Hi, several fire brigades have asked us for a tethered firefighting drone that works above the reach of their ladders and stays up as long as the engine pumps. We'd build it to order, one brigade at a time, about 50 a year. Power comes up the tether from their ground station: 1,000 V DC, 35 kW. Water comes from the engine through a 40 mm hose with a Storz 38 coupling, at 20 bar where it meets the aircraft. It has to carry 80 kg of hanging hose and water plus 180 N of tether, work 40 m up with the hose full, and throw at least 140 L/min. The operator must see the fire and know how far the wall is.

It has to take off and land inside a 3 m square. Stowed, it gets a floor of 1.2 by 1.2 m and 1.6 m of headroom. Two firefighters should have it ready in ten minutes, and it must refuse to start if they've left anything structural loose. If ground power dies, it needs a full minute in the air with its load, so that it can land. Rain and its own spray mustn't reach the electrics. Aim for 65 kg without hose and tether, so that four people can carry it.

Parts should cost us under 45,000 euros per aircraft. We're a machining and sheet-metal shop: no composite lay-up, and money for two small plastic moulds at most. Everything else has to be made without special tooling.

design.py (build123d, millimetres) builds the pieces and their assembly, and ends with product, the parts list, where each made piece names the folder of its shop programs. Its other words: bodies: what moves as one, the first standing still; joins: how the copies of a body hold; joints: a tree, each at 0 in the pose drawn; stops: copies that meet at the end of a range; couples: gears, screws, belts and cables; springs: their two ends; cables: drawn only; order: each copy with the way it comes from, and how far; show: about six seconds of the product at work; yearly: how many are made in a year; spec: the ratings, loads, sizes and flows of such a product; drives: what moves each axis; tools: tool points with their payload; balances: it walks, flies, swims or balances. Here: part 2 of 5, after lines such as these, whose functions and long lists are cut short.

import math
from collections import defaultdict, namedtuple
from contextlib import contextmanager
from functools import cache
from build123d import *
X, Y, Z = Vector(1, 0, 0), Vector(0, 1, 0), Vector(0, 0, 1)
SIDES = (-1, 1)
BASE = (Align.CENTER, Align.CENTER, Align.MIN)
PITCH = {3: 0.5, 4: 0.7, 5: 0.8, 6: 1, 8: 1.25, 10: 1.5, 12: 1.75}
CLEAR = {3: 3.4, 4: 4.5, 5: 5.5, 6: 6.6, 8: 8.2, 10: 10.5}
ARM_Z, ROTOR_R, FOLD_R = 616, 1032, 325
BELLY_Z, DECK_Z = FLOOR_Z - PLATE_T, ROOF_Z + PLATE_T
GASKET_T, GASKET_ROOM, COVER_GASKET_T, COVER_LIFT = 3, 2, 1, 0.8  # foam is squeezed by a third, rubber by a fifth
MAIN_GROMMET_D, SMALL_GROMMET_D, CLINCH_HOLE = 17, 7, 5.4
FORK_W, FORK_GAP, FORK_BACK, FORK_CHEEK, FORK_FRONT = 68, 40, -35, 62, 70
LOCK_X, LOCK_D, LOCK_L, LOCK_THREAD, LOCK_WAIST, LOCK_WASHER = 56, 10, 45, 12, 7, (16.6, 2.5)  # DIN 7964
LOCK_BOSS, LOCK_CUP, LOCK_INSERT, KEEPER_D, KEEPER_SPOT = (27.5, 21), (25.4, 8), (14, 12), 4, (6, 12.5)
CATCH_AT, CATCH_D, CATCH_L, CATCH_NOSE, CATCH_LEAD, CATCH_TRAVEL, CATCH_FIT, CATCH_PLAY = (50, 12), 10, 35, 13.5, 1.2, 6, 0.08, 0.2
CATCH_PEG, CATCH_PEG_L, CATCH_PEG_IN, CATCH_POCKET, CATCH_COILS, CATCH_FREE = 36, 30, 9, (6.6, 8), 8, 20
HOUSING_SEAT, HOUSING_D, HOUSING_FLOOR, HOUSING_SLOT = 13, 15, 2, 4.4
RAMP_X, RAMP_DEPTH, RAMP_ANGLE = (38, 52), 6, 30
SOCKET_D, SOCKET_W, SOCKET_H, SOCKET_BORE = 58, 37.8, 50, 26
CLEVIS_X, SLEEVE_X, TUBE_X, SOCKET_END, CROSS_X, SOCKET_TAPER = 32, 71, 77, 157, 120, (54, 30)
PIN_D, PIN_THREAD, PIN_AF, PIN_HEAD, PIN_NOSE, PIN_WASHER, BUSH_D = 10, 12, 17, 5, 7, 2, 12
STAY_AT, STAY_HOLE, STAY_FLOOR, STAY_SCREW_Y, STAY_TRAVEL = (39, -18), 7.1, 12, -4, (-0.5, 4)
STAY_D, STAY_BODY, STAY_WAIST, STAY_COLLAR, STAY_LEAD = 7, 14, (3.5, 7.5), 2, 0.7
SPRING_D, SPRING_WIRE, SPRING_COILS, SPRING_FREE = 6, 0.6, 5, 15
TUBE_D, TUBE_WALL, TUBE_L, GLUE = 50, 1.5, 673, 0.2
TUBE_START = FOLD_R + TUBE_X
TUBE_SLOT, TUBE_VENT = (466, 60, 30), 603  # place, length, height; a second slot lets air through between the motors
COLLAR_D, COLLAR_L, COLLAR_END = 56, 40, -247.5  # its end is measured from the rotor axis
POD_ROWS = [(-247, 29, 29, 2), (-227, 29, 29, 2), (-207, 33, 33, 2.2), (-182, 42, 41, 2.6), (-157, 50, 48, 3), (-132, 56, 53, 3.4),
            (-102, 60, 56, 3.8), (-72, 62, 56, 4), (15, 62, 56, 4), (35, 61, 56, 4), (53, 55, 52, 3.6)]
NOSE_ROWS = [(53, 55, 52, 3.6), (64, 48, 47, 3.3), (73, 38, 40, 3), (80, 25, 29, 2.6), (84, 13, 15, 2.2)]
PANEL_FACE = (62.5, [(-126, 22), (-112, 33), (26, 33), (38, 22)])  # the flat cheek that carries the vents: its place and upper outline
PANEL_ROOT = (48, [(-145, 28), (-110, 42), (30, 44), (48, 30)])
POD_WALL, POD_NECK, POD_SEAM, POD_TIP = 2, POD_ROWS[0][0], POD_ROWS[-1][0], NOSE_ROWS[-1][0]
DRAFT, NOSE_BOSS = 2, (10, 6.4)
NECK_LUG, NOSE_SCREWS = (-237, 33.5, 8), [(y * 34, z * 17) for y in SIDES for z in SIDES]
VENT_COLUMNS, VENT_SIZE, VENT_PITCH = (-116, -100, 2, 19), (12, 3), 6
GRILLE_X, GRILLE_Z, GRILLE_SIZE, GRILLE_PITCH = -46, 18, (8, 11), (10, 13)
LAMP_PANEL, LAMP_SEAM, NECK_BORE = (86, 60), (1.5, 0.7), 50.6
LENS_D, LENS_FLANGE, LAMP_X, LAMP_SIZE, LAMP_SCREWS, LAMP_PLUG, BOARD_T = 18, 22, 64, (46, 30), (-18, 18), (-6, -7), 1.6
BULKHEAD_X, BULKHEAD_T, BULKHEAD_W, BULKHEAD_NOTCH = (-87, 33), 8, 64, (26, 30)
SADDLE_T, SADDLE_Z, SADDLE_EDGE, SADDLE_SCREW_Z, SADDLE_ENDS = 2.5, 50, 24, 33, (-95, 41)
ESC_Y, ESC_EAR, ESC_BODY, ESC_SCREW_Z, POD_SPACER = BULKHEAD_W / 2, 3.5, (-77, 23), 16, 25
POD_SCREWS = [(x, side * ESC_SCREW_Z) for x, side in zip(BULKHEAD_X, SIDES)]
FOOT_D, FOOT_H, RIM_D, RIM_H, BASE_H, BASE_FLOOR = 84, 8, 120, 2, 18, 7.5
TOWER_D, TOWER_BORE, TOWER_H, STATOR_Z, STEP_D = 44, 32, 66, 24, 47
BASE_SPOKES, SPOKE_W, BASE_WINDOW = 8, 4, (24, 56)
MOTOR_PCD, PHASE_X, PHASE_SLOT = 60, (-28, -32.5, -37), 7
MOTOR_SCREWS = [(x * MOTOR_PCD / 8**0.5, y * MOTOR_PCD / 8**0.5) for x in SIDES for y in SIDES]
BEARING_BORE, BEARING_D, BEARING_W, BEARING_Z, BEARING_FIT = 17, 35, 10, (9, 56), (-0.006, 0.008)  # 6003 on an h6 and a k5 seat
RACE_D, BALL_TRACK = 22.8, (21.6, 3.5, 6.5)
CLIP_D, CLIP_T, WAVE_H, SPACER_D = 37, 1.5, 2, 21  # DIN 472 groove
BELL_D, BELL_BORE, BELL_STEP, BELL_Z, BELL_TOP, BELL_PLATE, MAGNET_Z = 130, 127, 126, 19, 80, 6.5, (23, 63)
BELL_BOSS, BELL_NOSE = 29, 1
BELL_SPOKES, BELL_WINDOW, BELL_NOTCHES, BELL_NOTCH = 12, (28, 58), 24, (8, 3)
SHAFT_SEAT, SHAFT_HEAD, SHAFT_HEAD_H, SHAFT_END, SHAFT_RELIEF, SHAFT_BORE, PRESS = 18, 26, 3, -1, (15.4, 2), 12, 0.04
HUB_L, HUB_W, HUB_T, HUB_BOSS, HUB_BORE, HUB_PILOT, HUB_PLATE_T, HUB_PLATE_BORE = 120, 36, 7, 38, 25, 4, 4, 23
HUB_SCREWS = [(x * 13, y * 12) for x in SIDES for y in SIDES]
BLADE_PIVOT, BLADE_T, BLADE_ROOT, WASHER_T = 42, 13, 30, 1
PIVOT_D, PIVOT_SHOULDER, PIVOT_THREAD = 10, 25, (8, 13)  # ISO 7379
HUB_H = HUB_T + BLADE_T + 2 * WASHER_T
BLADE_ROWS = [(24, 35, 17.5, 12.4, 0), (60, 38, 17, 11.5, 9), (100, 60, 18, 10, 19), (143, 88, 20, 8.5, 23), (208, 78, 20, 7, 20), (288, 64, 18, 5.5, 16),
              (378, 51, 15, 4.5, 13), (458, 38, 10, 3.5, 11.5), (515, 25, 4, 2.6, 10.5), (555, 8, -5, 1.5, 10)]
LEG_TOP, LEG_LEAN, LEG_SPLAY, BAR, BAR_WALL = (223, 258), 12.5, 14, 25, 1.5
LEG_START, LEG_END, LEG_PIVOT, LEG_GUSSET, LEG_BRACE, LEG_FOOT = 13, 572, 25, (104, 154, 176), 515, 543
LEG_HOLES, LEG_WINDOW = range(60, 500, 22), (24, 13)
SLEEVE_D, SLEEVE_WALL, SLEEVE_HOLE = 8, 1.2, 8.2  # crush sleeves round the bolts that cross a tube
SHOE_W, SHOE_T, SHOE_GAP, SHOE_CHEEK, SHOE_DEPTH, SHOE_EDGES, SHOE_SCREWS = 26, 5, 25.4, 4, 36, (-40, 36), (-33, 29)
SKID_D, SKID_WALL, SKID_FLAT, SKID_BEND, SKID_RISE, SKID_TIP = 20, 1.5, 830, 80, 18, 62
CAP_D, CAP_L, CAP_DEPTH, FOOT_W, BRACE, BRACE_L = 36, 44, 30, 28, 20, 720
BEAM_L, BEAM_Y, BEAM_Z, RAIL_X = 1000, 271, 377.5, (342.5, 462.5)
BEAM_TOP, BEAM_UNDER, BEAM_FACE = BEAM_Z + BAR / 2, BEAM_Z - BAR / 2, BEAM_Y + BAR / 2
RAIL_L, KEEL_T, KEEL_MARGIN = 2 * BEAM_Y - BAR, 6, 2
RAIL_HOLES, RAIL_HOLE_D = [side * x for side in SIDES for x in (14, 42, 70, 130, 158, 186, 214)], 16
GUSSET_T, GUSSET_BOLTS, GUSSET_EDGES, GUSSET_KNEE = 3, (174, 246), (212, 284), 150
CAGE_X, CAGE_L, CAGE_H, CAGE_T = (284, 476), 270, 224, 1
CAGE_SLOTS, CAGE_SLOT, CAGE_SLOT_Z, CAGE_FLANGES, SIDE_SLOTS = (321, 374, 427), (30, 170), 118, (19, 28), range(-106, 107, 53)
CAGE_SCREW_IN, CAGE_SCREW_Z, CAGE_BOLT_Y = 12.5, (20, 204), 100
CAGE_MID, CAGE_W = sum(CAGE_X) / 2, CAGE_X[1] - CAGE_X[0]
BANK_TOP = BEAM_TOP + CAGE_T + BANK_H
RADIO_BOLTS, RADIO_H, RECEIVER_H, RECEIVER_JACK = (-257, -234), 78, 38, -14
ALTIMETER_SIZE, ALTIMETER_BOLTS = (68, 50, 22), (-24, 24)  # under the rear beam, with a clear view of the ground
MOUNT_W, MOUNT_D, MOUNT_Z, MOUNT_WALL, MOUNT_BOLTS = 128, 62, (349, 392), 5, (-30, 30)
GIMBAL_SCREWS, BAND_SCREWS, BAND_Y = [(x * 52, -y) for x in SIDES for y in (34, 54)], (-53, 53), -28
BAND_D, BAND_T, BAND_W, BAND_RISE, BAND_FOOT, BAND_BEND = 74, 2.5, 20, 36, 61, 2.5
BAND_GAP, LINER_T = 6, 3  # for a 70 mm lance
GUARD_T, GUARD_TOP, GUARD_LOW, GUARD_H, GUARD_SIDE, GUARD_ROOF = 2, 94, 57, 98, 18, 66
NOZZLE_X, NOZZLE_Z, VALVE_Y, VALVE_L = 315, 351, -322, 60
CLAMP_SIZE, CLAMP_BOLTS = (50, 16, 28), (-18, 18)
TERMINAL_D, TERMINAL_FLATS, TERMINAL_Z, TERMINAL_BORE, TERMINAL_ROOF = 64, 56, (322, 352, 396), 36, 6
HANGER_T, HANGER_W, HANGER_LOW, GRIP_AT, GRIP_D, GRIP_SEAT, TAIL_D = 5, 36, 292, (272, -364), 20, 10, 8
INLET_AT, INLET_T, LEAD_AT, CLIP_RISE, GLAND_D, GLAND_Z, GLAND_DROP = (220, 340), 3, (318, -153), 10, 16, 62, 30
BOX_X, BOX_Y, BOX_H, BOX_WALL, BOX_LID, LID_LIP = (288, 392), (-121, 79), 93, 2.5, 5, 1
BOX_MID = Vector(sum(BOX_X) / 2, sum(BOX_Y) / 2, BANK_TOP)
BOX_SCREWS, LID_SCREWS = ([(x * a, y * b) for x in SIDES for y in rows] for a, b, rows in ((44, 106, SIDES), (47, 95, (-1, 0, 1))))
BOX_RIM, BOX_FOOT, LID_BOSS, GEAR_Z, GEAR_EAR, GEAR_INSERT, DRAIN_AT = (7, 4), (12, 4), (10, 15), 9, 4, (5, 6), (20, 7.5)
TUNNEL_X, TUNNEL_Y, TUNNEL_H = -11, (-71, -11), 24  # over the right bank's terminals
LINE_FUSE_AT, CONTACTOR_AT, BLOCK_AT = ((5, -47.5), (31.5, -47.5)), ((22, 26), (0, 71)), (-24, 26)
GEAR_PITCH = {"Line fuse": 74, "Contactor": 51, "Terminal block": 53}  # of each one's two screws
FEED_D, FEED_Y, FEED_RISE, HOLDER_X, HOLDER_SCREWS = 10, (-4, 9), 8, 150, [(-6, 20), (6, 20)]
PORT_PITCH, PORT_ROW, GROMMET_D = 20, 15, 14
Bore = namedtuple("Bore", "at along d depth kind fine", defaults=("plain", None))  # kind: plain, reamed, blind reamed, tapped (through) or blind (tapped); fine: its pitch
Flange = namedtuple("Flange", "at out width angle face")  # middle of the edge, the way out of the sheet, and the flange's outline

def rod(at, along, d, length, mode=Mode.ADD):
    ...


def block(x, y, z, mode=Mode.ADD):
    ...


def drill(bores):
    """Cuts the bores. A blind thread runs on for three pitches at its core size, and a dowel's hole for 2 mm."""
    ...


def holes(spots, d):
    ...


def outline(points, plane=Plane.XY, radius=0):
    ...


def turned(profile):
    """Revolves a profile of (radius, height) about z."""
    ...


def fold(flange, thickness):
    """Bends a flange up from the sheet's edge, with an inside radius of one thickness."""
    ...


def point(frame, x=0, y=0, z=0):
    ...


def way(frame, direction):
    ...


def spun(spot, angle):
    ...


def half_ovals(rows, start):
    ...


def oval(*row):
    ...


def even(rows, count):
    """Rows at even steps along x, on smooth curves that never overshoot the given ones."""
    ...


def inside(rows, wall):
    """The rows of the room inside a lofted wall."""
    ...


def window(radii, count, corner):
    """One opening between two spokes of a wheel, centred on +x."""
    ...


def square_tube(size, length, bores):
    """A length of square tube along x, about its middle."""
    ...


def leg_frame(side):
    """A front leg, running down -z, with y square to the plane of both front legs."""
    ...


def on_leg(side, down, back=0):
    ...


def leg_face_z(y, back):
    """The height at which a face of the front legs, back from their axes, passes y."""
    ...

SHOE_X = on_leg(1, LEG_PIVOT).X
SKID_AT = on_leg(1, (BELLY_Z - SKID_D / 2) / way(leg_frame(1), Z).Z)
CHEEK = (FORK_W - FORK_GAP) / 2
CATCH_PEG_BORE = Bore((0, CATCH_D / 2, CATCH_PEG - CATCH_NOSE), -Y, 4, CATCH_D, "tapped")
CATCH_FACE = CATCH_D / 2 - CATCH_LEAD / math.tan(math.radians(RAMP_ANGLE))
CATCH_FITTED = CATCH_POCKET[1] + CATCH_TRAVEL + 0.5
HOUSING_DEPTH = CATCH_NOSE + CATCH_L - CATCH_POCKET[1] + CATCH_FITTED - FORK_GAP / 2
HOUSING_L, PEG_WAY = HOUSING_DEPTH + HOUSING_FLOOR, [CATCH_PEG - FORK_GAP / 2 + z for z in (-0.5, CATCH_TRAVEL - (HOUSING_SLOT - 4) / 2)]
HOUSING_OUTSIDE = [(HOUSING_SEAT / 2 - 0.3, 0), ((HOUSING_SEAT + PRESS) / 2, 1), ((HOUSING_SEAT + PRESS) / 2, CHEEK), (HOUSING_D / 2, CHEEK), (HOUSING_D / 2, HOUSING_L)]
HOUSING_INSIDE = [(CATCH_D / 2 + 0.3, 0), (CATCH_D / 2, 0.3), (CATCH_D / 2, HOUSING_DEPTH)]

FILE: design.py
HOUSING_DRAIN = Bore((0, -HOUSING_D / 2, sum(PEG_WAY) / 2), Y, 3, (HOUSING_D - CATCH_D) / 2 + 1)


def make_catch_bolt():
    """The ramp of the falling arm pushes it back by its coned nose; then it springs into the socket, and can carry full thrust alone."""
    radius, (pocket, depth) = (CATCH_D - CATCH_FIT) / 2, CATCH_POCKET
    with BuildPart() as part:
        turned([(0, 0), (CATCH_FACE, 0), (radius, CATCH_LEAD), (radius, CATCH_L), (0, CATCH_L)])
        drill([CATCH_PEG_BORE, Bore((0, 0, CATCH_L), -Z, pocket, depth)])
    return part.part


def peg_way():
    with BuildSketch(Plane.XZ) as sketch:
        with Locations((0, sum(PEG_WAY) / 2)):
            SlotCenterToCenter(PEG_WAY[1] - PEG_WAY[0], HOUSING_SLOT, rotation=90)
    return sketch.sketch


def make_catch_housing():
    """A greased bronze sleeve, which guides 28 mm of the bolt: pulled by its peg, 28 mm off its axis, it would jam only at a friction of 0.5."""
    with BuildPart() as part:
        turned([*HOUSING_OUTSIDE, (0, HOUSING_L), (0, HOUSING_DEPTH), *HOUSING_INSIDE[::-1]])
        extrude(peg_way(), HOUSING_D, dir=Y, mode=Mode.SUBTRACT)
        drill([HOUSING_DRAIN])
    return part.part


def make_catch_spring():
    return make_ring(SPRING_D - 2 * SPRING_WIRE, (SPRING_D, 0, CATCH_FITTED))


STAY_SEAT = Bore((STAY_AT[0], -SOCKET_W / 2, STAY_AT[1]), Y, STAY_HOLE, SOCKET_W / 2 + STAY_FLOOR)
CATCH_SEAT = Bore((CATCH_AT[0], SOCKET_W / 2, CATCH_AT[1]), -Y, CATCH_D + CATCH_PLAY, 6)
SOCKET_BORES = {
    "side": [Bore((0, SOCKET_W / 2, 0), -Y, BUSH_D, SOCKET_W, "reamed")],
    "top": [Bore((CROSS_X, 0, SOCKET_D / 2), -Z, 4, 5, "tapped")],
    "bottom": [Bore((CROSS_X, 0, -SOCKET_D / 2), Z, 4, 5, "tapped"), Bore((LOCK_X, 0, -SOCKET_H / 2), Z, LOCK_INSERT[0], 14.5, "tapped", PITCH[LOCK_D]),
               Bore((STAY_AT[0], STAY_SCREW_Y, -SOCKET_H / 2), Z, 3, 4, "tapped")]}
SLEEVE_OUTSIDE = [(SOCKET_TAPER[0] / 2, SOCKET_END), (SOCKET_D / 2, SOCKET_END - SOCKET_TAPER[1])]
SLEEVE_INSIDE = [((TUBE_D + GLUE) / 2 + 0.6, SOCKET_END), ((TUBE_D + GLUE) / 2, SOCKET_END - 0.6), ((TUBE_D + GLUE) / 2, TUBE_X), (SOCKET_BORE / 2, TUBE_X)]
RAMP_R, RAMP_Y = RAMP_DEPTH + 1, SOCKET_W / 2 + 1  # the ramp's ends are cones about this line
RAMP_H = RAMP_R / math.tan(math.radians(RAMP_ANGLE))


def clevis_gap():
    with BuildSketch() as sketch:
        with Locations((CLEVIS_X, 0)):
            RectangleRounded(CLEVIS_X + SOCKET_H, SOCKET_BORE + 0.4, 8.5, align=(Align.MAX, Align.CENTER))
    return sketch.sketch


def socket_side():
    with BuildSketch() as sketch:
        Circle(SOCKET_H / 2)
        Rectangle(SLEEVE_X, SOCKET_H, align=(Align.MIN, Align.CENTER))
    return sketch.sketch


def make_socket():
    """The moving half of an arm fold: a sleeve for the tube, a cable bore, two ears, and a ramp where the catch meets its lower edge."""
    with BuildPart() as part:
        extrude(socket_side().moved(Rot(90, 0, 0)), SOCKET_W / 2, both=True)
        rod((-SOCKET_H, 0, 0), X, SOCKET_D, SOCKET_END, Mode.INTERSECT)
        revolve(outline([(SLEEVE_X, 0), (SOCKET_END, 0), *((x, r) for r, x in SLEEVE_OUTSIDE), (SLEEVE_X, SOCKET_D / 2)]), Axis.X)
        revolve(outline([(0, 0), (SOCKET_END, 0), *((x, r) for r, x in SLEEVE_INSIDE), (0, SOCKET_BORE / 2)]), Axis.X, mode=Mode.SUBTRACT)
        extrude(clevis_gap(), SOCKET_D, both=True, mode=Mode.SUBTRACT)
        ramp = [(RAMP_Y - RAMP_R, -SOCKET_H / 2), (RAMP_Y, -SOCKET_H / 2), (RAMP_Y, RAMP_H - SOCKET_H / 2)]
        extrude(outline(ramp, Plane.YZ.offset(RAMP_X[0])), RAMP_X[1] - RAMP_X[0], dir=X, mode=Mode.SUBTRACT)
        for x, turn in zip(RAMP_X, (-1, 1)):
            revolve(outline(ramp, Plane.YZ.offset(x)), Axis((x, RAMP_Y, 0), turn * Z), 90, mode=Mode.SUBTRACT)
        for bores in (*SOCKET_BORES.values(), [STAY_SEAT, CATCH_SEAT]):
            drill(bores)
    return part.part


PIN_L = CHEEK + PIN_WASHER
PIN_RELIEF = (9.4, 3)
PIN_PROFILE = [(PIN_D / 2 - 0.6, -PIN_L - PIN_NOSE), (PIN_D / 2 - 0.02, -PIN_L - PIN_NOSE + 0.6), (PIN_D / 2 - 0.02, -PIN_L + 0.5),
               (PIN_THREAD / 2, -PIN_L + 1.5), (PIN_THREAD / 2, -PIN_RELIEF[1]), (PIN_RELIEF[0] / 2, -PIN_RELIEF[1]), (PIN_RELIEF[0] / 2, 0)]


def make_hinge_pin():
    with BuildPart() as part:
        with BuildSketch():
            RegularPolygon(PIN_AF / 2, 6, major_radius=False)
        extrude(amount=PIN_HEAD)
        turned([(0, -PIN_L - PIN_NOSE), *PIN_PROFILE, (0, 0)])
    return part.part


STAY_L = STAY_BODY + STAY_WAIST[1] + STAY_COLLAR
SPRING_FITTED = FORK_GAP / 2 + STAY_FLOOR - STAY_L


def make_stay_button():
    """Rubs on the fork's cheek. With the arm upright it springs out over the deck and keeps the arm from falling; a set screw in its waist retains it."""
    with BuildPart() as part:
        radius, waist = STAY_D / 2, STAY_WAIST[0] / 2
        turned([(0, 0), (radius - STAY_LEAD, 0), (radius, -STAY_LEAD), (radius, -STAY_BODY), (waist, -STAY_BODY),
                (waist, STAY_COLLAR - STAY_L), (radius, STAY_COLLAR - STAY_L), (radius, -STAY_L), (0, -STAY_L)])
    return part.part


def make_stay_spring():
    return make_ring(SPRING_D - 2 * SPRING_WIRE, (SPRING_D, 0, SPRING_FITTED))


TUBE_BORES = [Bore((x, 0, TUBE_D / 2), -Z, CLEAR[4], TUBE_D) for x in (CROSS_X - TUBE_X, *(ROTOR_R + x - TUBE_START for x in BULKHEAD_X))] + [
    Bore((ROTOR_R + COLLAR_END - COLLAR_L / 2 - TUBE_START, TUBE_D / 2, 0), -Y, CLEAR[4], TUBE_D)]


def tube_slot(place):
    with BuildSketch() as sketch:
        with Locations((place, 0)):
            SlotOverall(*TUBE_SLOT[1:])
    return sketch.sketch


def make_arm_tube():
    with BuildPart() as part:
        with BuildSketch(Plane.YZ):
            Circle(TUBE_D / 2)
            Circle(TUBE_D / 2 - TUBE_WALL, mode=Mode.SUBTRACT)
        extrude(amount=TUBE_L)
        for place in (TUBE_SLOT[0], TUBE_VENT):
            extrude(tube_slot(place).moved(Rot(90, 0, 0)), TUBE_D, both=True, mode=Mode.SUBTRACT)
        drill(TUBE_BORES)
    return part.part


COLLAR_BORES = [Bore((0, side * COLLAR_D / 2, COLLAR_L / 2), -side * Y, 4, 5, "tapped") for side in SIDES]


def make_collar():
    with BuildPart() as part:
        with BuildSketch():
            Circle(COLLAR_D / 2)
            Circle((TUBE_D + GLUE) / 2, mode=Mode.SUBTRACT)
        extrude(amount=COLLAR_L)
        chamfer(part.edges().filter_by(GeomType.CIRCLE), 0.6)
        drill(COLLAR_BORES)
    return part.part


BULKHEAD_BORES = [Bore((x * BULKHEAD_W / 2, y * SADDLE_SCREW_Z, BULKHEAD_T / 2), -x * X, 5, 11, "blind") for x in SIDES for y in SIDES] + [
    Bore((x * BULKHEAD_W / 2, y * ESC_SCREW_Z, BULKHEAD_T / 2), -x * X, 4, 8, "blind") for x in SIDES for y in SIDES] + [
    Bore((0, BULKHEAD_NOTCH[1], BULKHEAD_T / 2), -Y, CLEAR[4], 6), Bore((0, -BULKHEAD_NOTCH[1], BULKHEAD_T / 2), Y, 4, 6, "tapped")]


def bulkhead_face():
    with BuildSketch() as sketch:
        RectangleRounded(BULKHEAD_W, 2 * (SADDLE_Z - SADDLE_T), 3)
        for side in SIDES:
            with Locations((0, side * (BULKHEAD_NOTCH[1] + 20))):
                RectangleRounded(BULKHEAD_NOTCH[0], 40, 6.5, mode=Mode.SUBTRACT)
    return sketch.sketch


def make_bulkhead():
    with BuildPart() as part:
        extrude(bulkhead_face(), BULKHEAD_T)
        drill([Bore((0, 0, 0), Z, TUBE_D + GLUE, BULKHEAD_T)] + BULKHEAD_BORES)
    return part.part


def phase_slot(width=PHASE_SLOT):
    with BuildSketch() as sketch:
        with Locations((PHASE_X[1], 0)):
            SlotCenterToCenter(PHASE_X[0] - PHASE_X[2], width)
    return sketch.sketch


def saddle_sheet():
    """The motor's face lies on z = 0, and the flanges rise toward the tube."""
    length, middle, half = SADDLE_ENDS[1] - SADDLE_ENDS[0], sum(SADDLE_ENDS) / 2, BULKHEAD_W / 2 - SADDLE_T
    with BuildSketch() as web:
        with Locations((middle, 0)):
            Rectangle(length, 2 * half)
        holes(MOTOR_SCREWS, CLEAR[6])
        holes([(0, 0), (-62, 0)], 32)  # for the shaft nut, and for air
        add(phase_slot(), mode=Mode.SUBTRACT)
    with BuildSketch() as leaf:
        Rectangle(length, SADDLE_Z - SADDLE_EDGE - 2 * SADDLE_T, align=(Align.CENTER, Align.MIN))
        fillet(leaf.vertices().group_by(Axis.Y)[-1], 4)
        holes([(x - middle, SADDLE_Z - SADDLE_SCREW_Z - 2 * SADDLE_T) for x in BULKHEAD_X], CLEAR[5])
    return web.sketch, [Flange((middle, side * half), side * Y, length, 90, leaf.sketch) for side in SIDES]


def bent(sheet, thickness):
    """A base face and its flanges as one bent sheet."""
    with BuildPart() as part:
        extrude(sheet[0], thickness, dir=Z)
        for flange in sheet[1]:
            fold(flange, thickness)
    return part.part


def make_motor_saddle():
    return bent(saddle_sheet(), SADDLE_T)


def pod_panel(inset):
    return [outline([(x + math.copysign(inset / 2, -x), side * (z - inset / 2)) for side in SIDES for x, z in corners[::side]], Plane.XZ.offset(inset - y))
            for y, corners in (PANEL_ROOT, PANEL_FACE)]


@cache
def pod_room(wall):
    """What lies so far inside a shell's skin. It narrows onto the tube at the neck, and is open at the nose."""
    rows = inside(even(POD_ROWS, 16), wall)
    neck = (POD_NECK + wall, *(v - 1.5 * wall for v in rows[0][1:3]), 2)
    with BuildPart() as part:
        loft(half_ovals([neck, *rows[1:-1], (POD_SEAM + 0.1, *rows[-1][1:])], -2))
        loft(pod_panel(wall))
    return part.part


POD_SEATS = [Bore((POD_NECK - 50, 0, 0), X, NECK_BORE, 70), Bore((0, 0, -100), Z, FOOT_D + 1, 200)]


def boss_cores():
    """The screw hole in each nose boss, and the slot that keeps its walls even."""
    cores = []
    for y, z in NOSE_SCREWS[2:]:
        with BuildPart() as part:
            rod((POD_SEAM, y, z), -X, 2.3, NOSE_BOSS[0] - 1.5)
        cores.append(part.part)
        with BuildPart() as part:
            loft([outline([(y + 3.2, z - half), (y + 19, z - half), (y + 19, z + half), (y + 3.2, z + half)], Plane.YZ.offset(x))
                  for x, half in ((POD_SEAM, 1.2), (POD_SEAM - NOSE_BOSS[0] + 2, 1))])
        cores.append(part.part)
    return cores


@cache
def make_pod_shell():
    """One side of a pod, moulded; turned over, it is the other."""
    lug_x, lug_z, lug_l = NECK_LUG
    with BuildPart() as part:
        loft(half_ovals(even(POD_ROWS, 16), -1))
        loft(pod_panel(0))
        for side in SIDES:
            with BuildSketch(Plane.XZ):
                with Locations((lug_x, side * lug_z)):
                    Circle(3.8)
                with Locations((lug_x, side * (lug_z - 5))):
                    Rectangle(2.6, 7)
            extrude(amount=-lug_l, taper=DRAFT)
        add(pod_room(POD_WALL), mode=Mode.SUBTRACT)
        for y, z in NOSE_SCREWS[2:]:
            with BuildPart(mode=Mode.PRIVATE) as boss:
                loft([outline([(POD_SEAM - length, z - half), (POD_SEAM, z - half), (POD_SEAM, z + half), (POD_SEAM - length, z + half)], Plane.XZ.offset(-level))
                      for level, length, half in ((y - 3.2, NOSE_BOSS[0], NOSE_BOSS[1] / 2), (60, NOSE_BOSS[0] + 0.5, NOSE_BOSS[1] / 2 + 0.4))])
                add(pod_room(POD_WALL / 2), mode=Mode.INTERSECT)
            add(boss.part)
        block((POD_NECK - 1, POD_SEAM + 1), (-70, 0), (-70, 70), Mode.SUBTRACT)
        extrude(outline([(POD_NECK - 1, 0), (POD_NECK, 0), (POD_NECK + 0.7, 40), (POD_NECK - 1, 40)]), 40, both=True, mode=Mode.SUBTRACT)
        drill(POD_SEATS + [Bore((lug_x, 0, side * lug_z), Y, d, lug_l) for side, d in ((1, 3.2), (-1, 2.3))])
        drill([Bore((x, ESC_Y, z), Y, CLEAR[4], 40) for x, z in POD_SCREWS])
        add(boss_cores(), mode=Mode.SUBTRACT)
        with BuildSketch(Plane.XZ.offset(-56)):
            with Locations(*((x, 0) for x in VENT_COLUMNS)):
                with GridLocations(0, VENT_PITCH, 1, 9):
                    Rectangle(*VENT_SIZE)
            with Locations(*((GRILLE_X, side * GRILLE_Z) for side in SIDES)):
                with GridLocations(*GRILLE_PITCH, 5, 2):
                    Rectangle(*GRILLE_SIZE)
        extrude(amount=-10, mode=Mode.SUBTRACT)
    return part.part


NOSE_SEAT = 8.5


def make_pod_nose():
    with BuildPart() as part:
        loft([oval(*row) for row in NOSE_ROWS])
        room = inside(NOSE_ROWS[:-1], POD_WALL)
        loft([oval(POD_SEAM - 0.1, *room[0][1:])] + [oval(*row) for row in room[1:]], mode=Mode.SUBTRACT)
        with BuildPart(mode=Mode.PRIVATE) as seam:  # round the lamp's panel
            with BuildSketch(Plane.YZ.offset(POD_SEAM + 2)):
                RectangleRounded(*LAMP_PANEL, 10)
                RectangleRounded(*(size - 2 * LAMP_SEAM[0] for size in LAMP_PANEL), 10 - LAMP_SEAM[0], mode=Mode.SUBTRACT)
            extrude(amount=POD_TIP - POD_SEAM)
            loft([oval(*row) for row in inside(NOSE_ROWS, LAMP_SEAM[1])], mode=Mode.SUBTRACT)
        add(seam.part, mode=Mode.SUBTRACT)
        with BuildPart(mode=Mode.PRIVATE) as bosses:
            for y, z in NOSE_SCREWS:
                rod((POD_SEAM, y, z), X, 10, 30)
            for y in LAMP_SCREWS:
                rod((LAMP_X + BOARD_T, y, 0), X, 7, 20)
            loft([oval(*row) for row in inside(NOSE_ROWS, POD_WALL / 2)], mode=Mode.INTERSECT)
        add(bosses.part)
        drill([Bore((POD_SEAM, y, z), X, 3.2, 30) for y, z in NOSE_SCREWS] + [Bore((POD_SEAM + NOSE_SEAT, y, z), X, 6.4, 30) for y, z in NOSE_SCREWS])
        drill([Bore((LAMP_X + BOARD_T, y, 0), X, 2.3, 9) for y in LAMP_SCREWS] + [Bore((POD_TIP, 0, 0), -X, LENS_D + GLUE, 6)])
    return part.part


LENS_H, LENS_DOME, LENS_FLANGE_T = 6, 7, 2


def make_lens():
    with BuildPart() as part:
        Cylinder(LENS_D / 2, LENS_H + LENS_DOME, align=BASE)
        fillet(part.edges().sort_by(Axis.Z)[-1], LENS_DOME)
        rod((0, 0, 0), -Z, LENS_FLANGE, LENS_FLANGE_T)
    return part.part


def make_lamp_board():
    with BuildPart() as part:
        with BuildSketch():
            Rectangle(*LAMP_SIZE)
            holes([(x, 0) for x in LAMP_SCREWS], 3.2)
        extrude(amount=BOARD_T)
    return part.part


# ---------------------------------------------------------------- motor and propeller

BASE_BORES = [Bore((x, y, 0), Z, 6, BASE_FLOOR, "tapped") for x, y in MOTOR_SCREWS] + [Bore((*spun((32, 0), a), 0), Z, 15, BASE_FLOOR) for a in (-90, 0, 90)]
BASE_OUTSIDE = [(FOOT_D / 2, 0), (FOOT_D / 2, FOOT_H), (RIM_D / 2, BASE_H - RIM_H), (RIM_D / 2, BASE_H), (STEP_D / 2, BASE_H), (STEP_D / 2, STATOR_Z),
                (TOWER_D / 2 - 0.03, STATOR_Z), (TOWER_D / 2 - 0.03, TOWER_H - 0.6), (TOWER_D / 2 - 0.6, TOWER_H)]
SEAT_R = ((BEARING_D - 0.02) / 2, (BEARING_D + 0.02) / 2)  # the lower bearing is fixed, N7; the upper one floats on a wave spring, H7
WAVE_Z = BEARING_Z[1] - WAVE_H
CLIP_GROOVE = (BEARING_Z[0] - CLIP_T - 0.1, BEARING_Z[0])
BASE_INSIDE = [(SEAT_R[1] + 0.5, TOWER_H), (SEAT_R[1], TOWER_H - 0.5), (SEAT_R[1], WAVE_Z), (TOWER_BORE / 2, WAVE_Z),
               (TOWER_BORE / 2, BEARING_Z[0] + BEARING_W), (SEAT_R[0], BEARING_Z[0] + BEARING_W), (SEAT_R[0], 0.5), (SEAT_R[0] + 0.5, 0)]


def base_window():
    return window(BASE_WINDOW, BASE_SPOKES, 6.5)


def make_motor_base():
    with BuildPart() as part:
        turned(BASE_OUTSIDE + BASE_INSIDE)
        rod((0, 0, CLIP_GROOVE[0]), Z, CLIP_D, CLIP_GROOVE[1] - CLIP_GROOVE[0], Mode.SUBTRACT)
        with BuildSketch(Plane.XY.offset(BASE_FLOOR)):
            with PolarLocations(0, BASE_SPOKES):
                add(base_window())
        extrude(amount=BASE_H, mode=Mode.SUBTRACT)
        extrude(phase_slot(), BASE_FLOOR, mode=Mode.SUBTRACT)
        drill(BASE_BORES)
    return part.part


BELL_BORES = [Bore((x, y, BELL_TOP), -Z, 5, BELL_PLATE, "tapped") for x, y in HUB_SCREWS]
BELL_INSIDE = [(BELL_BORE / 2 + 0.4, BELL_Z), (BELL_BORE / 2, BELL_Z + 0.4), (BELL_BORE / 2, MAGNET_Z[1]), (BELL_STEP / 2, MAGNET_Z[1]),
               (BELL_STEP / 2, BELL_TOP - BELL_PLATE), (BELL_BOSS / 2, BELL_TOP - BELL_PLATE), (BELL_BOSS / 2, TOWER_H + BELL_NOSE), (RACE_D / 2, TOWER_H + BELL_NOSE),
               (RACE_D / 2, TOWER_H), (SHAFT_SEAT / 2, TOWER_H), (SHAFT_SEAT / 2, BELL_TOP - 0.5), (SHAFT_SEAT / 2 + 0.5, BELL_TOP)]


def bell_window():
    return window(BELL_WINDOW, BELL_SPOKES, 4.5)


def make_bell():
    """The motor's drum. Its spokes pump the cooling air. Its boss is pressed on 12 mm of the shaft, and clamped between the shaft's head and the bearing."""
    with BuildPart() as part:
        turned(BELL_INSIDE + [(BELL_D / 2 - 1, BELL_TOP), (BELL_D / 2, BELL_TOP - 1), (BELL_D / 2, BELL_Z)])
        with BuildSketch(Plane.XY.offset(BELL_TOP)):
            with PolarLocations(0, BELL_SPOKES):
                add(bell_window())
        extrude(amount=-BELL_PLATE, mode=Mode.SUBTRACT)
        with BuildSketch(Plane.XY.offset(BELL_TOP)):
            with PolarLocations(BELL_WINDOW[1] + 6, BELL_NOTCHES, start_angle=180 / BELL_NOTCHES):
                SlotCenterToCenter(12, BELL_NOTCH[0])
        extrude(amount=-BELL_NOTCH[1], mode=Mode.SUBTRACT)
        drill(BELL_BORES)
    return part.part


SLIDING_R, TIGHT_R = ((BEARING_BORE + fit) / 2 for fit in BEARING_FIT)
SHAFT_PROFILE = [(SLIDING_R - 0.8, SHAFT_END), (SLIDING_R, SHAFT_END + 0.8), (SLIDING_R, BEARING_Z[1] - 1),
                 (TIGHT_R, BEARING_Z[1]), (TIGHT_R, TOWER_H + 0.5),
                 ((SHAFT_SEAT + PRESS) / 2, TOWER_H + 1.5), ((SHAFT_SEAT + PRESS) / 2, BELL_TOP), (SHAFT_HEAD / 2 - 0.02, BELL_TOP),
                 (SHAFT_HEAD / 2 - 0.02, BELL_TOP + SHAFT_HEAD_H - 0.5), (SHAFT_HEAD / 2 - 0.52, BELL_TOP + SHAFT_HEAD_H)]
SPACER_BORE, SPACER_L = BEARING_BORE + 0.2, BEARING_Z[1] - BEARING_Z[0] - BEARING_W


def make_bearing_inner_ring():
    (d, low, high), play = BALL_TRACK, 0.02
    return make_ring(BEARING_BORE, (RACE_D, 0, low - play), (d - 2 * play, 0, BEARING_W), (RACE_D, high + play, BEARING_W))


def make_bearing_outer_ring():
    d, low, high = BALL_TRACK
    with BuildPart() as part:
        add(make_ring(RACE_D + 0.5, (BEARING_D, 0, BEARING_W)))
        add(make_ring(d, (BEARING_D, low, high)))
    return part.part


def make_bearing_spacer():
    return make_ring(SPACER_BORE, (SPACER_D, 0, SPACER_L))


def make_motor_shaft():
    """Its head is the propeller hub's spigot. A self-locking nut, at 25 N m, clamps both inner rings, their spacer and the bell against that head with 7 kN.
    The clamp alone bears a tilting moment of 30 N m, and the fit as much again when hot; a turn at 1 rad/s makes 15."""
    with BuildPart() as part:
        turned([(SHAFT_BORE / 2, SHAFT_END), *SHAFT_PROFILE, (SHAFT_BORE / 2, BELL_TOP + SHAFT_HEAD_H)])
        with BuildSketch(Plane.XY.offset(BEARING_Z[0])):
            Circle(BEARING_BORE)
            Circle(SHAFT_RELIEF[0] / 2, mode=Mode.SUBTRACT)
        extrude(amount=SHAFT_RELIEF[1], mode=Mode.SUBTRACT)
    return part.part


HUB_BORES = [Bore((x, y, HUB_H), -Z, CLEAR[5], HUB_H) for x, y in HUB_SCREWS] + [Bore((0, 0, HUB_H), -Z, HUB_BORE, HUB_H)] + [
    Bore((side * BLADE_PIVOT, 0, HUB_T), -Z, PIVOT_D, HUB_T, "reamed") for side in SIDES]


def hub_face():
    with BuildSketch() as sketch:
        SlotOverall(HUB_L, HUB_W)
    return sketch.sketch


def make_hub():
    with BuildPart() as part:
        extrude(hub_face(), HUB_T)
        Box(HUB_BOSS, HUB_W, HUB_H, align=BASE)
        drill(HUB_BORES + [Bore((0, 0, 0), Z, SHAFT_HEAD, HUB_PILOT)])
    return part.part


def hub_plate_face():
    with BuildSketch() as sketch:
        add(hub_face())
        holes(HUB_SCREWS, CLEAR[5])
        holes([(side * BLADE_PIVOT, 0) for side in SIDES], PIVOT_D + 0.2)
        holes([(0, 0)], HUB_PLATE_BORE)
    return sketch.sketch


def make_hub_plate():
    with BuildPart() as part:
        extrude(hub_plate_face(), HUB_PLATE_T)
    return part.part


def aerofoil(x, chord, nose, thickness, angle, hand):
    """A cambered section across the blade; at the root it is an ellipse."""
    points, blend = [], min(angle / 7, 1)
    for turn in (math.tau * k / 16 for k in range(16)):
        aft = (1 + math.cos(turn)) / 2
        high = thickness / 2 * math.sin(turn) * (1 - 0.55 * blend * math.cos(turn)) + 0.12 * blend * chord * aft * (1 - aft)
        y, z = spun((nose - chord * aft, high), angle)
        points.append(Vector(x, hand * y, z))
    return Face(Wire([Edge.make_spline(half, parameters=list(range(9))) for half in (points[:9], points[8:] + points[:1])]))

def make_blade(hand):
    """Hand 1 lifts when it turns anticlockwise, seen from above."""
    with BuildPart() as part:
        with BuildSketch():
            Circle(HUB_W / 2)
            Rectangle(BLADE_ROOT, HUB_W, align=(Align.MIN, Align.CENTER))
        extrude(amount=BLADE_T / 2, both=True)
        loft([aerofoil(*row, hand) for row in even(BLADE_ROWS, 25)])
        drill([Bore((0, 0, -BLADE_T / 2), Z, PIVOT_D + 0.1, BLADE_T)])
    return part.part


# ---------------------------------------------------------------- landing gear and carrier

def shoe_face():
    """The shoe's section, along the aircraft: a flange and two leaning cheeks."""
    slope, stretch = math.tan(math.radians(LEG_LEAN)), 1 / math.cos(math.radians(LEG_LEAN))
    gap, cheek = SHOE_GAP / 2 * stretch, (SHOE_GAP / 2 + SHOE_CHEEK) * stretch
    steps = [(-cheek, SHOE_T), (-cheek, SHOE_DEPTH), (-gap, SHOE_DEPTH), (-gap, SHOE_T), (gap, SHOE_T), (gap, SHOE_DEPTH), (cheek, SHOE_DEPTH), (cheek, SHOE_T)]
    with BuildSketch() as sketch:
        Polygon((SHOE_EDGES[0], 0), (SHOE_EDGES[0], -SHOE_T), *((y - depth * slope, -depth) for y, depth in steps), (SHOE_EDGES[1], -SHOE_T), (SHOE_EDGES[1], 0), align=None)
        fillet([v for v in sketch.vertices() if abs(v.Y + SHOE_T) < 0.01 and abs(v.X) < cheek + 2], 3.2)
    return sketch.sketch


LEG_NORMAL = way(leg_frame(1), Y)
SHOE_GRIP = SHOE_GAP + 2 * SHOE_CHEEK
SHOE_BORES = [Bore((0, y, 0), -Z, CLEAR[5], SHOE_T) for y in SHOE_SCREWS] + [
    Bore(on_leg(1, LEG_PIVOT, -SHOE_GRIP / 2) - Vector(SHOE_X, -LEG_TOP[1], BELLY_Z), LEG_NORMAL, CLEAR[5], SHOE_GRIP)]


def make_leg_shoe():
    with BuildPart() as part:
        extrude(shoe_face().moved(Plane.YZ.location), SHOE_W / 2, both=True)
        drill(SHOE_BORES)
    return part.part


LEG_L, LEG_MID = LEG_END - LEG_START, (LEG_START + LEG_END) / 2


def across(places, d=CLEAR[5], size=BAR, along=Y, depth=None):
    """Bores across a square tube that lies along x."""
    return [Bore(Vector(x, 0, 0) - along * size / 2, along, d, depth or size) for x in places]


def sleeved(places, along, size=BAR):
    """Bolt holes whose first wall lets a crush sleeve in."""
    return across(places, SLEEVE_HOLE, size, along, BAR_WALL) + across(places, CLEAR[5], size, along)


LEG_BORES = sleeved([s - LEG_MID for s in (LEG_PIVOT, *LEG_GUSSET[1:])], -Y) + across([LEG_FOOT - LEG_MID])
FRONT_LEG_BORES = LEG_BORES + across([LEG_GUSSET[0] - LEG_MID], along=-Y, depth=BAR_WALL)
REAR_LEG_BORES = LEG_BORES + sleeved([LEG_GUSSET[0] - LEG_MID], -Y) + sleeved([LEG_BRACE - LEG_MID], Y) + across([s - LEG_MID for s in LEG_HOLES if not 90 < s < 235], 7)
BRACE_BORES = sleeved([side * on_leg(1, LEG_BRACE).X for side in SIDES], -Y, BRACE)
BEAM_BORES = sleeved([side * x for side in SIDES for x in GUSSET_BOLTS], Y) + sleeved(RADIO_BOLTS, Z)
REAR_BEAM_BORES = BEAM_BORES + sleeved(ALTIMETER_BOLTS, Z)
FRONT_BEAM_BORES = BEAM_BORES + sleeved(MOUNT_BOLTS, Y) + sleeved([side * NOZZLE_X + x for side in SIDES for x in CLAMP_BOLTS], Z)
RAIL_BORES = sleeved([side * CAGE_BOLT_Y for side in SIDES], -Z) + across(RAIL_HOLES, RAIL_HOLE_D)
KEEL_L = (RAIL_L - TERMINAL_FLATS) / 2


def make_sleeve(size):
    with BuildPart() as part:
        with BuildSketch():
            Circle(SLEEVE_D / 2)
            Circle(SLEEVE_D / 2 - SLEEVE_WALL, mode=Mode.SUBTRACT)
        extrude(amount=size - BAR_WALL)
    return part.part


def leg_window():
    with BuildSketch(Plane.XZ.offset(BAR / 2)) as sketch:
        with Locations((LEG_GUSSET[0] - LEG_MID, 0)):
            SlotOverall(*LEG_WINDOW)
    return sketch.sketch


def make_front_leg():
    """The gusset's top screw goes in through an oval window in the front wall."""
    with BuildPart() as part:
        add(square_tube(BAR, LEG_L, FRONT_LEG_BORES))
        extrude(leg_window(), BAR_WALL, dir=Y, mode=Mode.SUBTRACT)
    return part.part


def make_rear_leg():
    return square_tube(BAR, LEG_L, REAR_LEG_BORES)


def make_brace():
    return square_tube(BRACE, BRACE_L, BRACE_BORES)


def make_front_beam():
    return square_tube(BAR, BEAM_L, FRONT_BEAM_BORES)


def make_rear_beam():
    return square_tube(BAR, BEAM_L, REAR_BEAM_BORES)


def make_rail():
    return square_tube(BAR, RAIL_L, RAIL_BORES)


def keel_face():
    """Deepest at the hose terminal, where the hose's weight bends it most."""
    low, high, end = TERMINAL_Z[1] + KEEL_MARGIN - BEAM_Z, TERMINAL_Z[2] - KEEL_MARGIN - BEAM_Z, BAR / 2 - KEEL_MARGIN
    return outline([(0, low), (KEEL_L, -end), (KEEL_L, end), (0, high)])


def make_keel():
    with BuildPart() as part:
        extrude(keel_face(), KEEL_T)
    return part.part


GUSSET_BACK = GUSSET_T * 2 * math.tan(math.radians(LEG_LEAN / 2))
GUSSET_BEND_Z = leg_face_z(-BEAM_FACE - GUSSET_T, BAR / 2) - GUSSET_BACK


def gusset_place(side):
    return Plane((side * sum(GUSSET_EDGES) / 2, -BEAM_FACE - GUSSET_T, GUSSET_BEND_Z), x_dir=-X, z_dir=Y).location


def gusset_sheet(side):
    """Its foot lies on the beam, and its leaf on the back of a leg."""
    half, place = (GUSSET_EDGES[1] - GUSSET_EDGES[0]) / 2, gusset_place(side)
    to_leaf = (place * Pos(0, 0, 2 * GUSSET_T) * Rot(LEG_LEAN, 0, 0) * Pos(0, 0, -2 * GUSSET_T)).inverse()
    bolts = [tuple(point(to_leaf, *on_leg(side, s, BAR / 2)))[:2] for s in LEG_GUSSET]
    (x, top), knee = bolts[0], tuple(point(to_leaf, *on_leg(side, GUSSET_KNEE, BAR / 2)))
    toe = place.position.X - side * (GUSSET_BOLTS[0] - 10)
    with BuildSketch() as foot:
        Rectangle(2 * half, GUSSET_BEND_Z - BEAM_UNDER - 1, align=(Align.CENTER, Align.MAX))
        with Locations((toe / 2, BEAM_Z - GUSSET_BEND_Z)):
            Rectangle(abs(toe), BAR - 2)
        fillet(foot.vertices().group_by(Axis.Y)[0], 4)
        holes([(place.position.X - side * x, BEAM_Z - GUSSET_BEND_Z) for x in GUSSET_BOLTS], CLEAR[5])
    with BuildSketch() as leaf:
        Polygon(*[(-side * half, 0), (side * half, 0), (knee[0] + side * 13, knee[1]), (x + side * 14, top + 10), (x - side * 9, top + 10)][::side], align=None)
        fillet(leaf.vertices().group_by(Axis.Y)[-1], 5)
        holes(bolts, CLEAR[5])
    return foot.sketch, [Flange((0, 0), Y, 2 * half, LEG_LEAN, leaf.sketch)]


def make_gusset(side):
    return bent(gusset_sheet(side), GUSSET_T)


def make_foot(side):
    """A plug for the leg and a saddle for the skid, about the skid's axis."""
    leg = Pos(-side * SKID_AT.X, -SKID_AT.Y, -SKID_AT.Z) * leg_frame(side)
    plug = BAR - 2 * BAR_WALL - 0.6
    with BuildPart() as part:
        with Locations(leg * Pos(0, 0, -LEG_END)):
            Box(plug, plug, LEG_END - LEG_FOOT + 10, align=BASE)
        chamfer(part.faces().sort_by(Axis.Z)[-1].edges(), 1)
        corners = [(-1, -1), (1, -1), (1, 1), (-1, 1)]
        loft([outline([(x * FOOT_W / 2, y * 16) for x, y in corners], Plane.XY.offset(SKID_D / 2), 2),
              outline([(x * BAR / 2, y * BAR / 2) for x, y in corners], Plane(leg * Pos(0, 0, -LEG_END)), 2)])
        extrude(outline([(x * FOOT_W / 2, y * 16) for x, y in corners], Plane.XY.offset(SKID_D / 2), 2), SKID_D - 2, dir=-Z)
        rod((0, -30, 0), Y, SKID_D, 60, Mode.SUBTRACT)
        block((-SKID_D / 2, SKID_D / 2), (-30, 30), (-SKID_D, 0), Mode.SUBTRACT)
        drill([Bore((-FOOT_W / 2, 0, 0), X, CLEAR[5], FOOT_W), Bore(point(leg, 0, -BAR / 2, -LEG_FOOT), LEG_NORMAL, CLEAR[5], BAR)])
    return part.part


SKID_BORES = [Bore((-SKID_D / 2, side * SKID_AT.Y, 0), X, CLEAR[5], SKID_D) for side in SIDES]
SKID_END = Pos(0, SKID_FLAT / 2, SKID_BEND) * Rot(SKID_RISE, 0, 0) * Pos(0, SKID_TIP, -SKID_BEND)


def swept_tube(corners, radius, d, wall):
    with BuildPart() as part:
        with BuildLine() as path:
            FilletPolyline(*corners, radius=radius)
        with BuildSketch(Plane(corners[0], z_dir=corners[1] - corners[0])):
            Circle(d / 2)
            Circle(d / 2 - wall, mode=Mode.SUBTRACT)
        sweep(path=path.line)
    return part.part


def make_skid():
    knee = Vector(0, SKID_FLAT / 2 + SKID_BEND * math.tan(math.radians(SKID_RISE / 2)), 0)
    tip = SKID_END.position
    with BuildPart() as part:
        add(swept_tube([Vector(0, -tip.Y, tip.Z), -knee, knee, tip], SKID_BEND, SKID_D, SKID_WALL))
        drill(SKID_BORES)
    return part.part


CAGE_BOLTS = [(x - CAGE_MID, y * CAGE_BOLT_Y) for x in RAIL_X for y in SIDES]
CAGE_SCREWS = [(x * (CAGE_W / 2 - CAGE_SCREW_IN), z) for x in SIDES for z in CAGE_SCREW_Z]
CAGE_INNER = CAGE_W - 4 * CAGE_T - 1


def cage_sheet():
    """Floor and slotted ends of the right cage; turned round, it is the left one."""
    half = CAGE_L / 2 - 2 * CAGE_T
    with BuildSketch() as floor:
        Rectangle(CAGE_INNER, 2 * half)
        holes(CAGE_BOLTS, CLEAR[5])
        with Locations((sum(RAIL_X) / 2 - CAGE_MID, 0)):
            RectangleRounded(90, 230, 15, mode=Mode.SUBTRACT)
        with Locations(((RAIL_X[0] - BAR / 2 + CAGE_X[0] + 8) / 2 - CAGE_MID, 0)):
            RectangleRounded(32, 230, 15, mode=Mode.SUBTRACT)
    flanges = []
    for side in SIDES:
        with BuildSketch() as leaf:
            Rectangle(CAGE_INNER, CAGE_H - 2 * CAGE_T, align=(Align.CENTER, Align.MIN))
            with Locations(*((side * (x - CAGE_MID), CAGE_SLOT_Z - 2 * CAGE_T) for x in CAGE_SLOTS)):
                RectangleRounded(*CAGE_SLOT, 14, mode=Mode.SUBTRACT)
            holes([(x, z - 2 * CAGE_T) for x, z in CAGE_SCREWS], CLEAR[4])
        flanges.append(Flange((0, side * half), side * Y, CAGE_INNER, 90, leaf.sketch))
    return floor.sketch, flanges


def make_cage():
    return bent(cage_sheet(), CAGE_T)


def cage_side_sheet(flange):
    """A slotted side, whose flanges wrap the cage's ends."""
    half = CAGE_L / 2 - CAGE_T
    with BuildSketch() as side_face:
        Rectangle(CAGE_H, 2 * half)
        with Locations(*((0, y) for y in SIDE_SLOTS)):
            RectangleRounded(CAGE_SLOT[1], CAGE_SLOT[0] + 6, 10, mode=Mode.SUBTRACT)
    with BuildSketch() as leaf:
        Rectangle(CAGE_H, flange - 2 * CAGE_T, align=(Align.CENTER, Align.MIN))
        fillet(leaf.vertices().group_by(Axis.Y)[-1], 2)
        holes([(z - CAGE_H / 2, CAGE_SCREW_IN - 2 * CAGE_T) for z in CAGE_SCREW_Z], CLEAR[4])
    return side_face.sketch, [Flange((0, side * half), side * Y, CAGE_H, 90, leaf.sketch) for side in SIDES]


def make_cage_side(flange):
    return bent(cage_side_sheet(flange), CAGE_T)


MOUNT_H = MOUNT_Z[1] - MOUNT_Z[0]
MOUNT_BORES = {"back": [Bore((x, 0, BEAM_Z - MOUNT_Z[0]), -Y, CLEAR[5], MOUNT_WALL) for x in MOUNT_BOLTS],
               "walls": [Bore((x, y, 0), Z, 4, MOUNT_WALL, "tapped") for x, y in GIMBAL_SCREWS] + [Bore((x, BAND_Y, MOUNT_H), -Z, 5, MOUNT_WALL, "tapped") for x in BAND_SCREWS],
               "floor": [Bore((x, -MOUNT_D / 2 - 2, 0), Z, 36, MOUNT_WALL) for x in (-21, 21)]}


def mount_faces():
    """The nose mount's outline and its pocket, seen from the front."""
    faces = []
    for wall, radius in ((0, 2), (MOUNT_WALL, 6.5)):
        with BuildSketch() as sketch:
            with Locations((0, MOUNT_H / 2)):
                RectangleRounded(MOUNT_W - 1.2 * wall, MOUNT_H - 2 * wall, radius)
        faces.append(sketch.sketch)
    return faces


def make_nose_mount():
    body, pocket = (face.moved(Plane.XZ.location) for face in mount_faces())
    with BuildPart() as part:
        extrude(body, MOUNT_D, dir=-Y)
        extrude(pocket.moved(Pos(0, -MOUNT_WALL, 0)), MOUNT_D, dir=-Y, mode=Mode.SUBTRACT)
        for bores in MOUNT_BORES.values():
            drill(bores)
    return part.part


def half_ring(inner, outer):
    with BuildSketch() as sketch:
        with Locations((0, BAND_RISE)):
            Circle(outer)
            Circle(inner, mode=Mode.SUBTRACT)
            Rectangle(4 * outer, 2 * outer, align=(Align.CENTER, Align.MAX), mode=Mode.SUBTRACT)
    return sketch.sketch


def make_lance_band():
    """Clamps an optional lance on the nose mount: the foot under the ring screw stands clear, and is drawn down."""
    half = BAND_D / 2
    with BuildPart() as part:
        with BuildSketch(Plane.XZ):
            add(half_ring(half, half + BAND_T))
            for side, sole in zip(SIDES, (0, BAND_GAP)):
                with BuildSketch(mode=Mode.PRIVATE) as leg:
                    corners = [(half, BAND_RISE), (half, sole), (BAND_FOOT, sole), (BAND_FOOT, sole + BAND_T), (half + BAND_T, sole + BAND_T), (half + BAND_T, BAND_RISE)]
                    Polygon(*[(side * x, z) for x, z in corners][::side], align=None)
                    for corner, radius in ((corners[1], BAND_BEND + BAND_T), (corners[4], BAND_BEND)):
                        fillet(leg.vertices().sort_by_distance((side * corner[0], corner[1], 0))[0], radius)
                add(leg.sketch)
        extrude(amount=BAND_W / 2, both=True)
        drill([Bore((x, 0, 0), Z, CLEAR[5], BAND_GAP + BAND_T) for x in BAND_SCREWS])
    return part.part


def make_band_liner():
    with BuildPart() as part:
        with BuildSketch(Plane.XZ):
            add(half_ring(BAND_D / 2 - LINER_T, BAND_D / 2))
        extrude(amount=BAND_W / 2, both=True)
    return part.part


GUARD_BACK, GUARD_CABLE = 1, (0, -13)


def guard_sheet():
    """The camera's tapered guard: a back plate, a roof, and rims at its sides and foot."""
    top, low = Vector(GUARD_TOP, 0), Vector(GUARD_LOW, -GUARD_H)
    with BuildSketch() as back:
        Polygon((-low.X, low.Y), (low.X, low.Y), (top.X, 0), (-top.X, 0), align=None)
        holes([GUARD_CABLE], GROMMET_D)
    with BuildSketch() as roof:
        Polygon((-GUARD_TOP + 4, 0), (GUARD_TOP - 4, 0), (MOUNT_W / 2, GUARD_ROOF - 4), (-MOUNT_W / 2, GUARD_ROOF - 4), align=None)
        fillet(roof.vertices().group_by(Axis.Y)[-1], 6)
        holes([(x, -y - GUARD_BACK - 2 * GUARD_T) for x, y in GIMBAL_SCREWS], CLEAR[4])
    flanges = [Flange((0, 0), Y, 2 * GUARD_TOP - 8, 90, roof.sketch)]
    slant, middle = top - low, (top + low) / 2
    for at, out, width in [((0, -GUARD_H), -Y, 2 * GUARD_LOW - 4)] + [((s * middle.X, middle.Y), (s * slant.Y, -slant.X), slant.length - 8) for s in SIDES]:
        with BuildSketch() as rim:
            Trapezoid(width, GUARD_SIDE, 40, align=(Align.CENTER, Align.MIN))
            fillet(rim.vertices().group_by(Axis.Y)[-1], 4)
        flanges.append(Flange(at, out, width, 90, rim.sketch))
    return back.sketch, flanges[::-1]


def make_camera_guard():
    return bent(guard_sheet(), GUARD_T)


HANGER_PLACE = Plane(Vector(GRIP_AT[0], *tuple(on_leg(1, HANGER_LOW, -BAR / 2))[1:]), x_dir=X, z_dir=-LEG_NORMAL).location
HANGER_ANGLE = 90 - LEG_LEAN
SHELF = HANGER_PLACE * Rot(0, 0, 180) * Pos(0, 0, 2 * HANGER_T) * Rot(HANGER_ANGLE, 0, 0) * Pos(0, 0, -2 * HANGER_T)


def hanger_sheet():
    """Lies on the right front leg. Its level shelf carries the tether's grip, and a slot lets the tail in with its plug and nut on."""
    bolts = [tuple(point(HANGER_PLACE.inverse(), *on_leg(1, s, -BAR / 2)))[:2] for s in LEG_GUSSET[1:]]
    (x, y), reach = bolts[0], SHELF.position.Y - GRIP_AT[1]
    with BuildSketch() as strap:
        Polygon((-HANGER_W / 2, 0), (HANGER_W / 2, 0), (x + 14, y + 9), (x - 12, y + 9), align=None)
        fillet(strap.vertices().group_by(Axis.Y)[-1], 6)
        holes(bolts, CLEAR[5])
    with BuildSketch() as shelf:
        Rectangle(HANGER_W, reach + HANGER_W / 2, align=(Align.CENTER, Align.MIN))
        fillet(shelf.vertices().group_by(Axis.Y)[-1], 12)
        holes([(0, reach)], GRIP_D + 0.4)
        with Locations((0, reach)):
            Rectangle(TAIL_D + 1, HANGER_W, align=(Align.CENTER, Align.MIN), mode=Mode.SUBTRACT)
    return strap.sketch, [Flange((0, 0), -Y, HANGER_W, HANGER_ANGLE, shelf.sketch)]


def make_tether_hanger():
    return bent(hanger_sheet(), HANGER_T)


def inlet_plate_face():
    """Hangs on the right front gusset's bolts and carries the tether's socket, well below the lower rotor."""
    (x, z), (left, right) = INLET_AT, GUSSET_BOLTS
    with BuildSketch() as sketch:
        Polygon((left - 10, BEAM_TOP - 1), (left - 10, BEAM_UNDER + 1), (x - 19, BEAM_UNDER + 1), (x - 19, z - 18), (x + 19, z - 18), (right + 9, BEAM_UNDER + 1),
                (right + 9, BEAM_TOP - 1), align=None)
        fillet(sketch.vertices(), 5)
        holes([(bolt, BEAM_Z) for bolt in GUSSET_BOLTS], CLEAR[5])
        holes([INLET_AT], GRIP_D + 0.4)
    return sketch.sketch


CLIP_SCREW = Vector(CAGE_X[0] + CAGE_SCREW_IN, -CAGE_L / 2 - CAGE_T)


def make_lead_clip():
    """About a screw of the right cage. The line's fixed lead is threaded through its eye."""
    eye = Vector(LEAD_AT) - CLIP_SCREW
    with BuildPart() as part:
        block((-6, 6), (-3, 0), (-6, CLIP_RISE + 5))
        with BuildSketch(Plane.XY.offset(CLIP_RISE - 5)):
            Polygon((-6, 0), (-6, -3), (eye.X - 4, eye.Y - 4), (eye.X + 4, eye.Y + 4), (6, 0), align=None)
            with Locations(eye):
                Circle(FEED_D / 2 + 3)
                Circle(FEED_D / 2 + 0.1, mode=Mode.SUBTRACT)
        extrude(amount=10)
        drill([Bore((0, 0, 0), -Y, CLEAR[4], 3)])
    return part.part


BOX_W, BOX_D = BOX_X[1] - BOX_X[0], BOX_Y[1] - BOX_Y[0]
FEED_Z = DECK_Z + FEED_RISE - BANK_TOP
FEED_WAYS = [Bore((-BOX_W / 2, y, FEED_Z), X, GROMMET_D, BOX_WALL) for y in (14, 33)] + [Bore((-30, BOX_D / 2, FEED_Z), -Y, GROMMET_D, BOX_WALL)]  # left plus, left minus, right pair
COIL_WAY = Bore((-24, -30, TUNNEL_H), Z, SMALL_GROMMET_D, BOX_WALL)
DRAIN_WAY = Bore((DRAIN_AT[0], BOX_D / 2, DRAIN_AT[1]), -Y, SMALL_GROMMET_D, BOX_WALL)
LINE_WAY = Bore((LEAD_AT[0] - BOX_MID.X, -BOX_D / 2, GLAND_Z), Y, GLAND_D + 0.4, BOX_WALL)
SWITCHGEAR = [*(("Line fuse", Pos(*spot, GEAR_Z)) for spot in LINE_FUSE_AT), ("Terminal block", Pos(*BLOCK_AT, GEAR_Z)),
              *(("Contactor", Pos(*spot, GEAR_Z) * Rot(0, 0, turn)) for spot, turn in zip(CONTACTOR_AT, (0, 90)))]
GEAR_SPOTS = [point(place, 0, side * GEAR_PITCH[piece] / 2) for piece, place in SWITCHGEAR for side in SIDES]


def box_mouth():
    """The opening inside the rim, which is wider at each of the lid's screws."""
    with BuildSketch() as sketch:
        Rectangle(BOX_W - 2 * BOX_RIM[0], BOX_D - 2 * BOX_RIM[0])
        with Locations(*LID_SCREWS):
            RectangleRounded(LID_BOSS[0], LID_BOSS[0], 2, mode=Mode.SUBTRACT)
    return sketch.sketch


def make_junction_box():
    """No metal passes its walls: its feet lie outside, and the switchgear stands above the drain on ribs with blind inserts."""
    with BuildPart() as part:
        with BuildSketch():
            RectangleRounded(BOX_W, BOX_D, 3)
        extrude(amount=BOX_H)
        block((-BOX_W / 2 + BOX_WALL, BOX_W / 2 - BOX_WALL), (-BOX_D / 2 + BOX_WALL, BOX_D / 2 - BOX_WALL), (BOX_WALL, BOX_H - BOX_RIM[1]), Mode.SUBTRACT)
        extrude(box_mouth().moved(Pos(0, 0, BOX_H)), BOX_RIM[1], dir=-Z, mode=Mode.SUBTRACT)
        with BuildSketch(Plane.XY.offset(BOX_H - LID_BOSS[1])):
            with Locations(*LID_SCREWS):
                RectangleRounded(LID_BOSS[0] - 2, LID_BOSS[0] - 2, 2)
        extrude(amount=LID_BOSS[1] - 1)
        with BuildSketch():
            with Locations(*((x, y - math.copysign(2, y)) for x, y in BOX_SCREWS)):
                RectangleRounded(BOX_FOOT[0], BOX_FOOT[0] + 4, 3.5)
            Rectangle(BOX_W, BOX_D - 2, mode=Mode.SUBTRACT)
        extrude(amount=BOX_FOOT[1])
        for piece, place in SWITCHGEAR:
            with BuildSketch(Plane(place)):
                Rectangle(2.5, GEAR_PITCH[piece])
                Rectangle(22, 2.5)
                with GridLocations(0, GEAR_PITCH[piece], 1, 2):
                    Circle(GEAR_INSERT[0])
            extrude(amount=1 - GEAR_Z)
        block((-BOX_W / 2, TUNNEL_X + BOX_WALL), (TUNNEL_Y[0] - BOX_WALL, TUNNEL_Y[1] + BOX_WALL), (0, TUNNEL_H + BOX_WALL))
        block((-BOX_W / 2, TUNNEL_X), TUNNEL_Y, (0, TUNNEL_H), Mode.SUBTRACT)
        drill([Bore((x, y, BOX_H), -Z, 2.3, 13) for x, y in LID_SCREWS] + [Bore((x, y, 0), Z, CLEAR[4], BOX_FOOT[1]) for x, y in BOX_SCREWS])
        drill([Bore(spot, -Z, GEAR_INSERT[0], GEAR_INSERT[1] + 1) for spot in GEAR_SPOTS] + [*FEED_WAYS, COIL_WAY, DRAIN_WAY, LINE_WAY])
    return part.part


def lid_face(inset=0):
    with BuildSketch() as sketch:
        RectangleRounded(BOX_W - 2 * inset, BOX_D - 2 * inset, 3 - inset)
        holes(LID_SCREWS, 3.2)
    return sketch.sketch


def make_junction_lid():
    with BuildPart() as part:
        extrude(lid_face(), BOX_LID)
        extrude(lid_face(LID_LIP), GASKET_ROOM, mode=Mode.SUBTRACT)
    return part.part


def gasket_face():
    with BuildSketch() as sketch:
        add(lid_face(LID_LIP + 0.2))
        add(box_mouth(), mode=Mode.SUBTRACT)
    return sketch.sketch
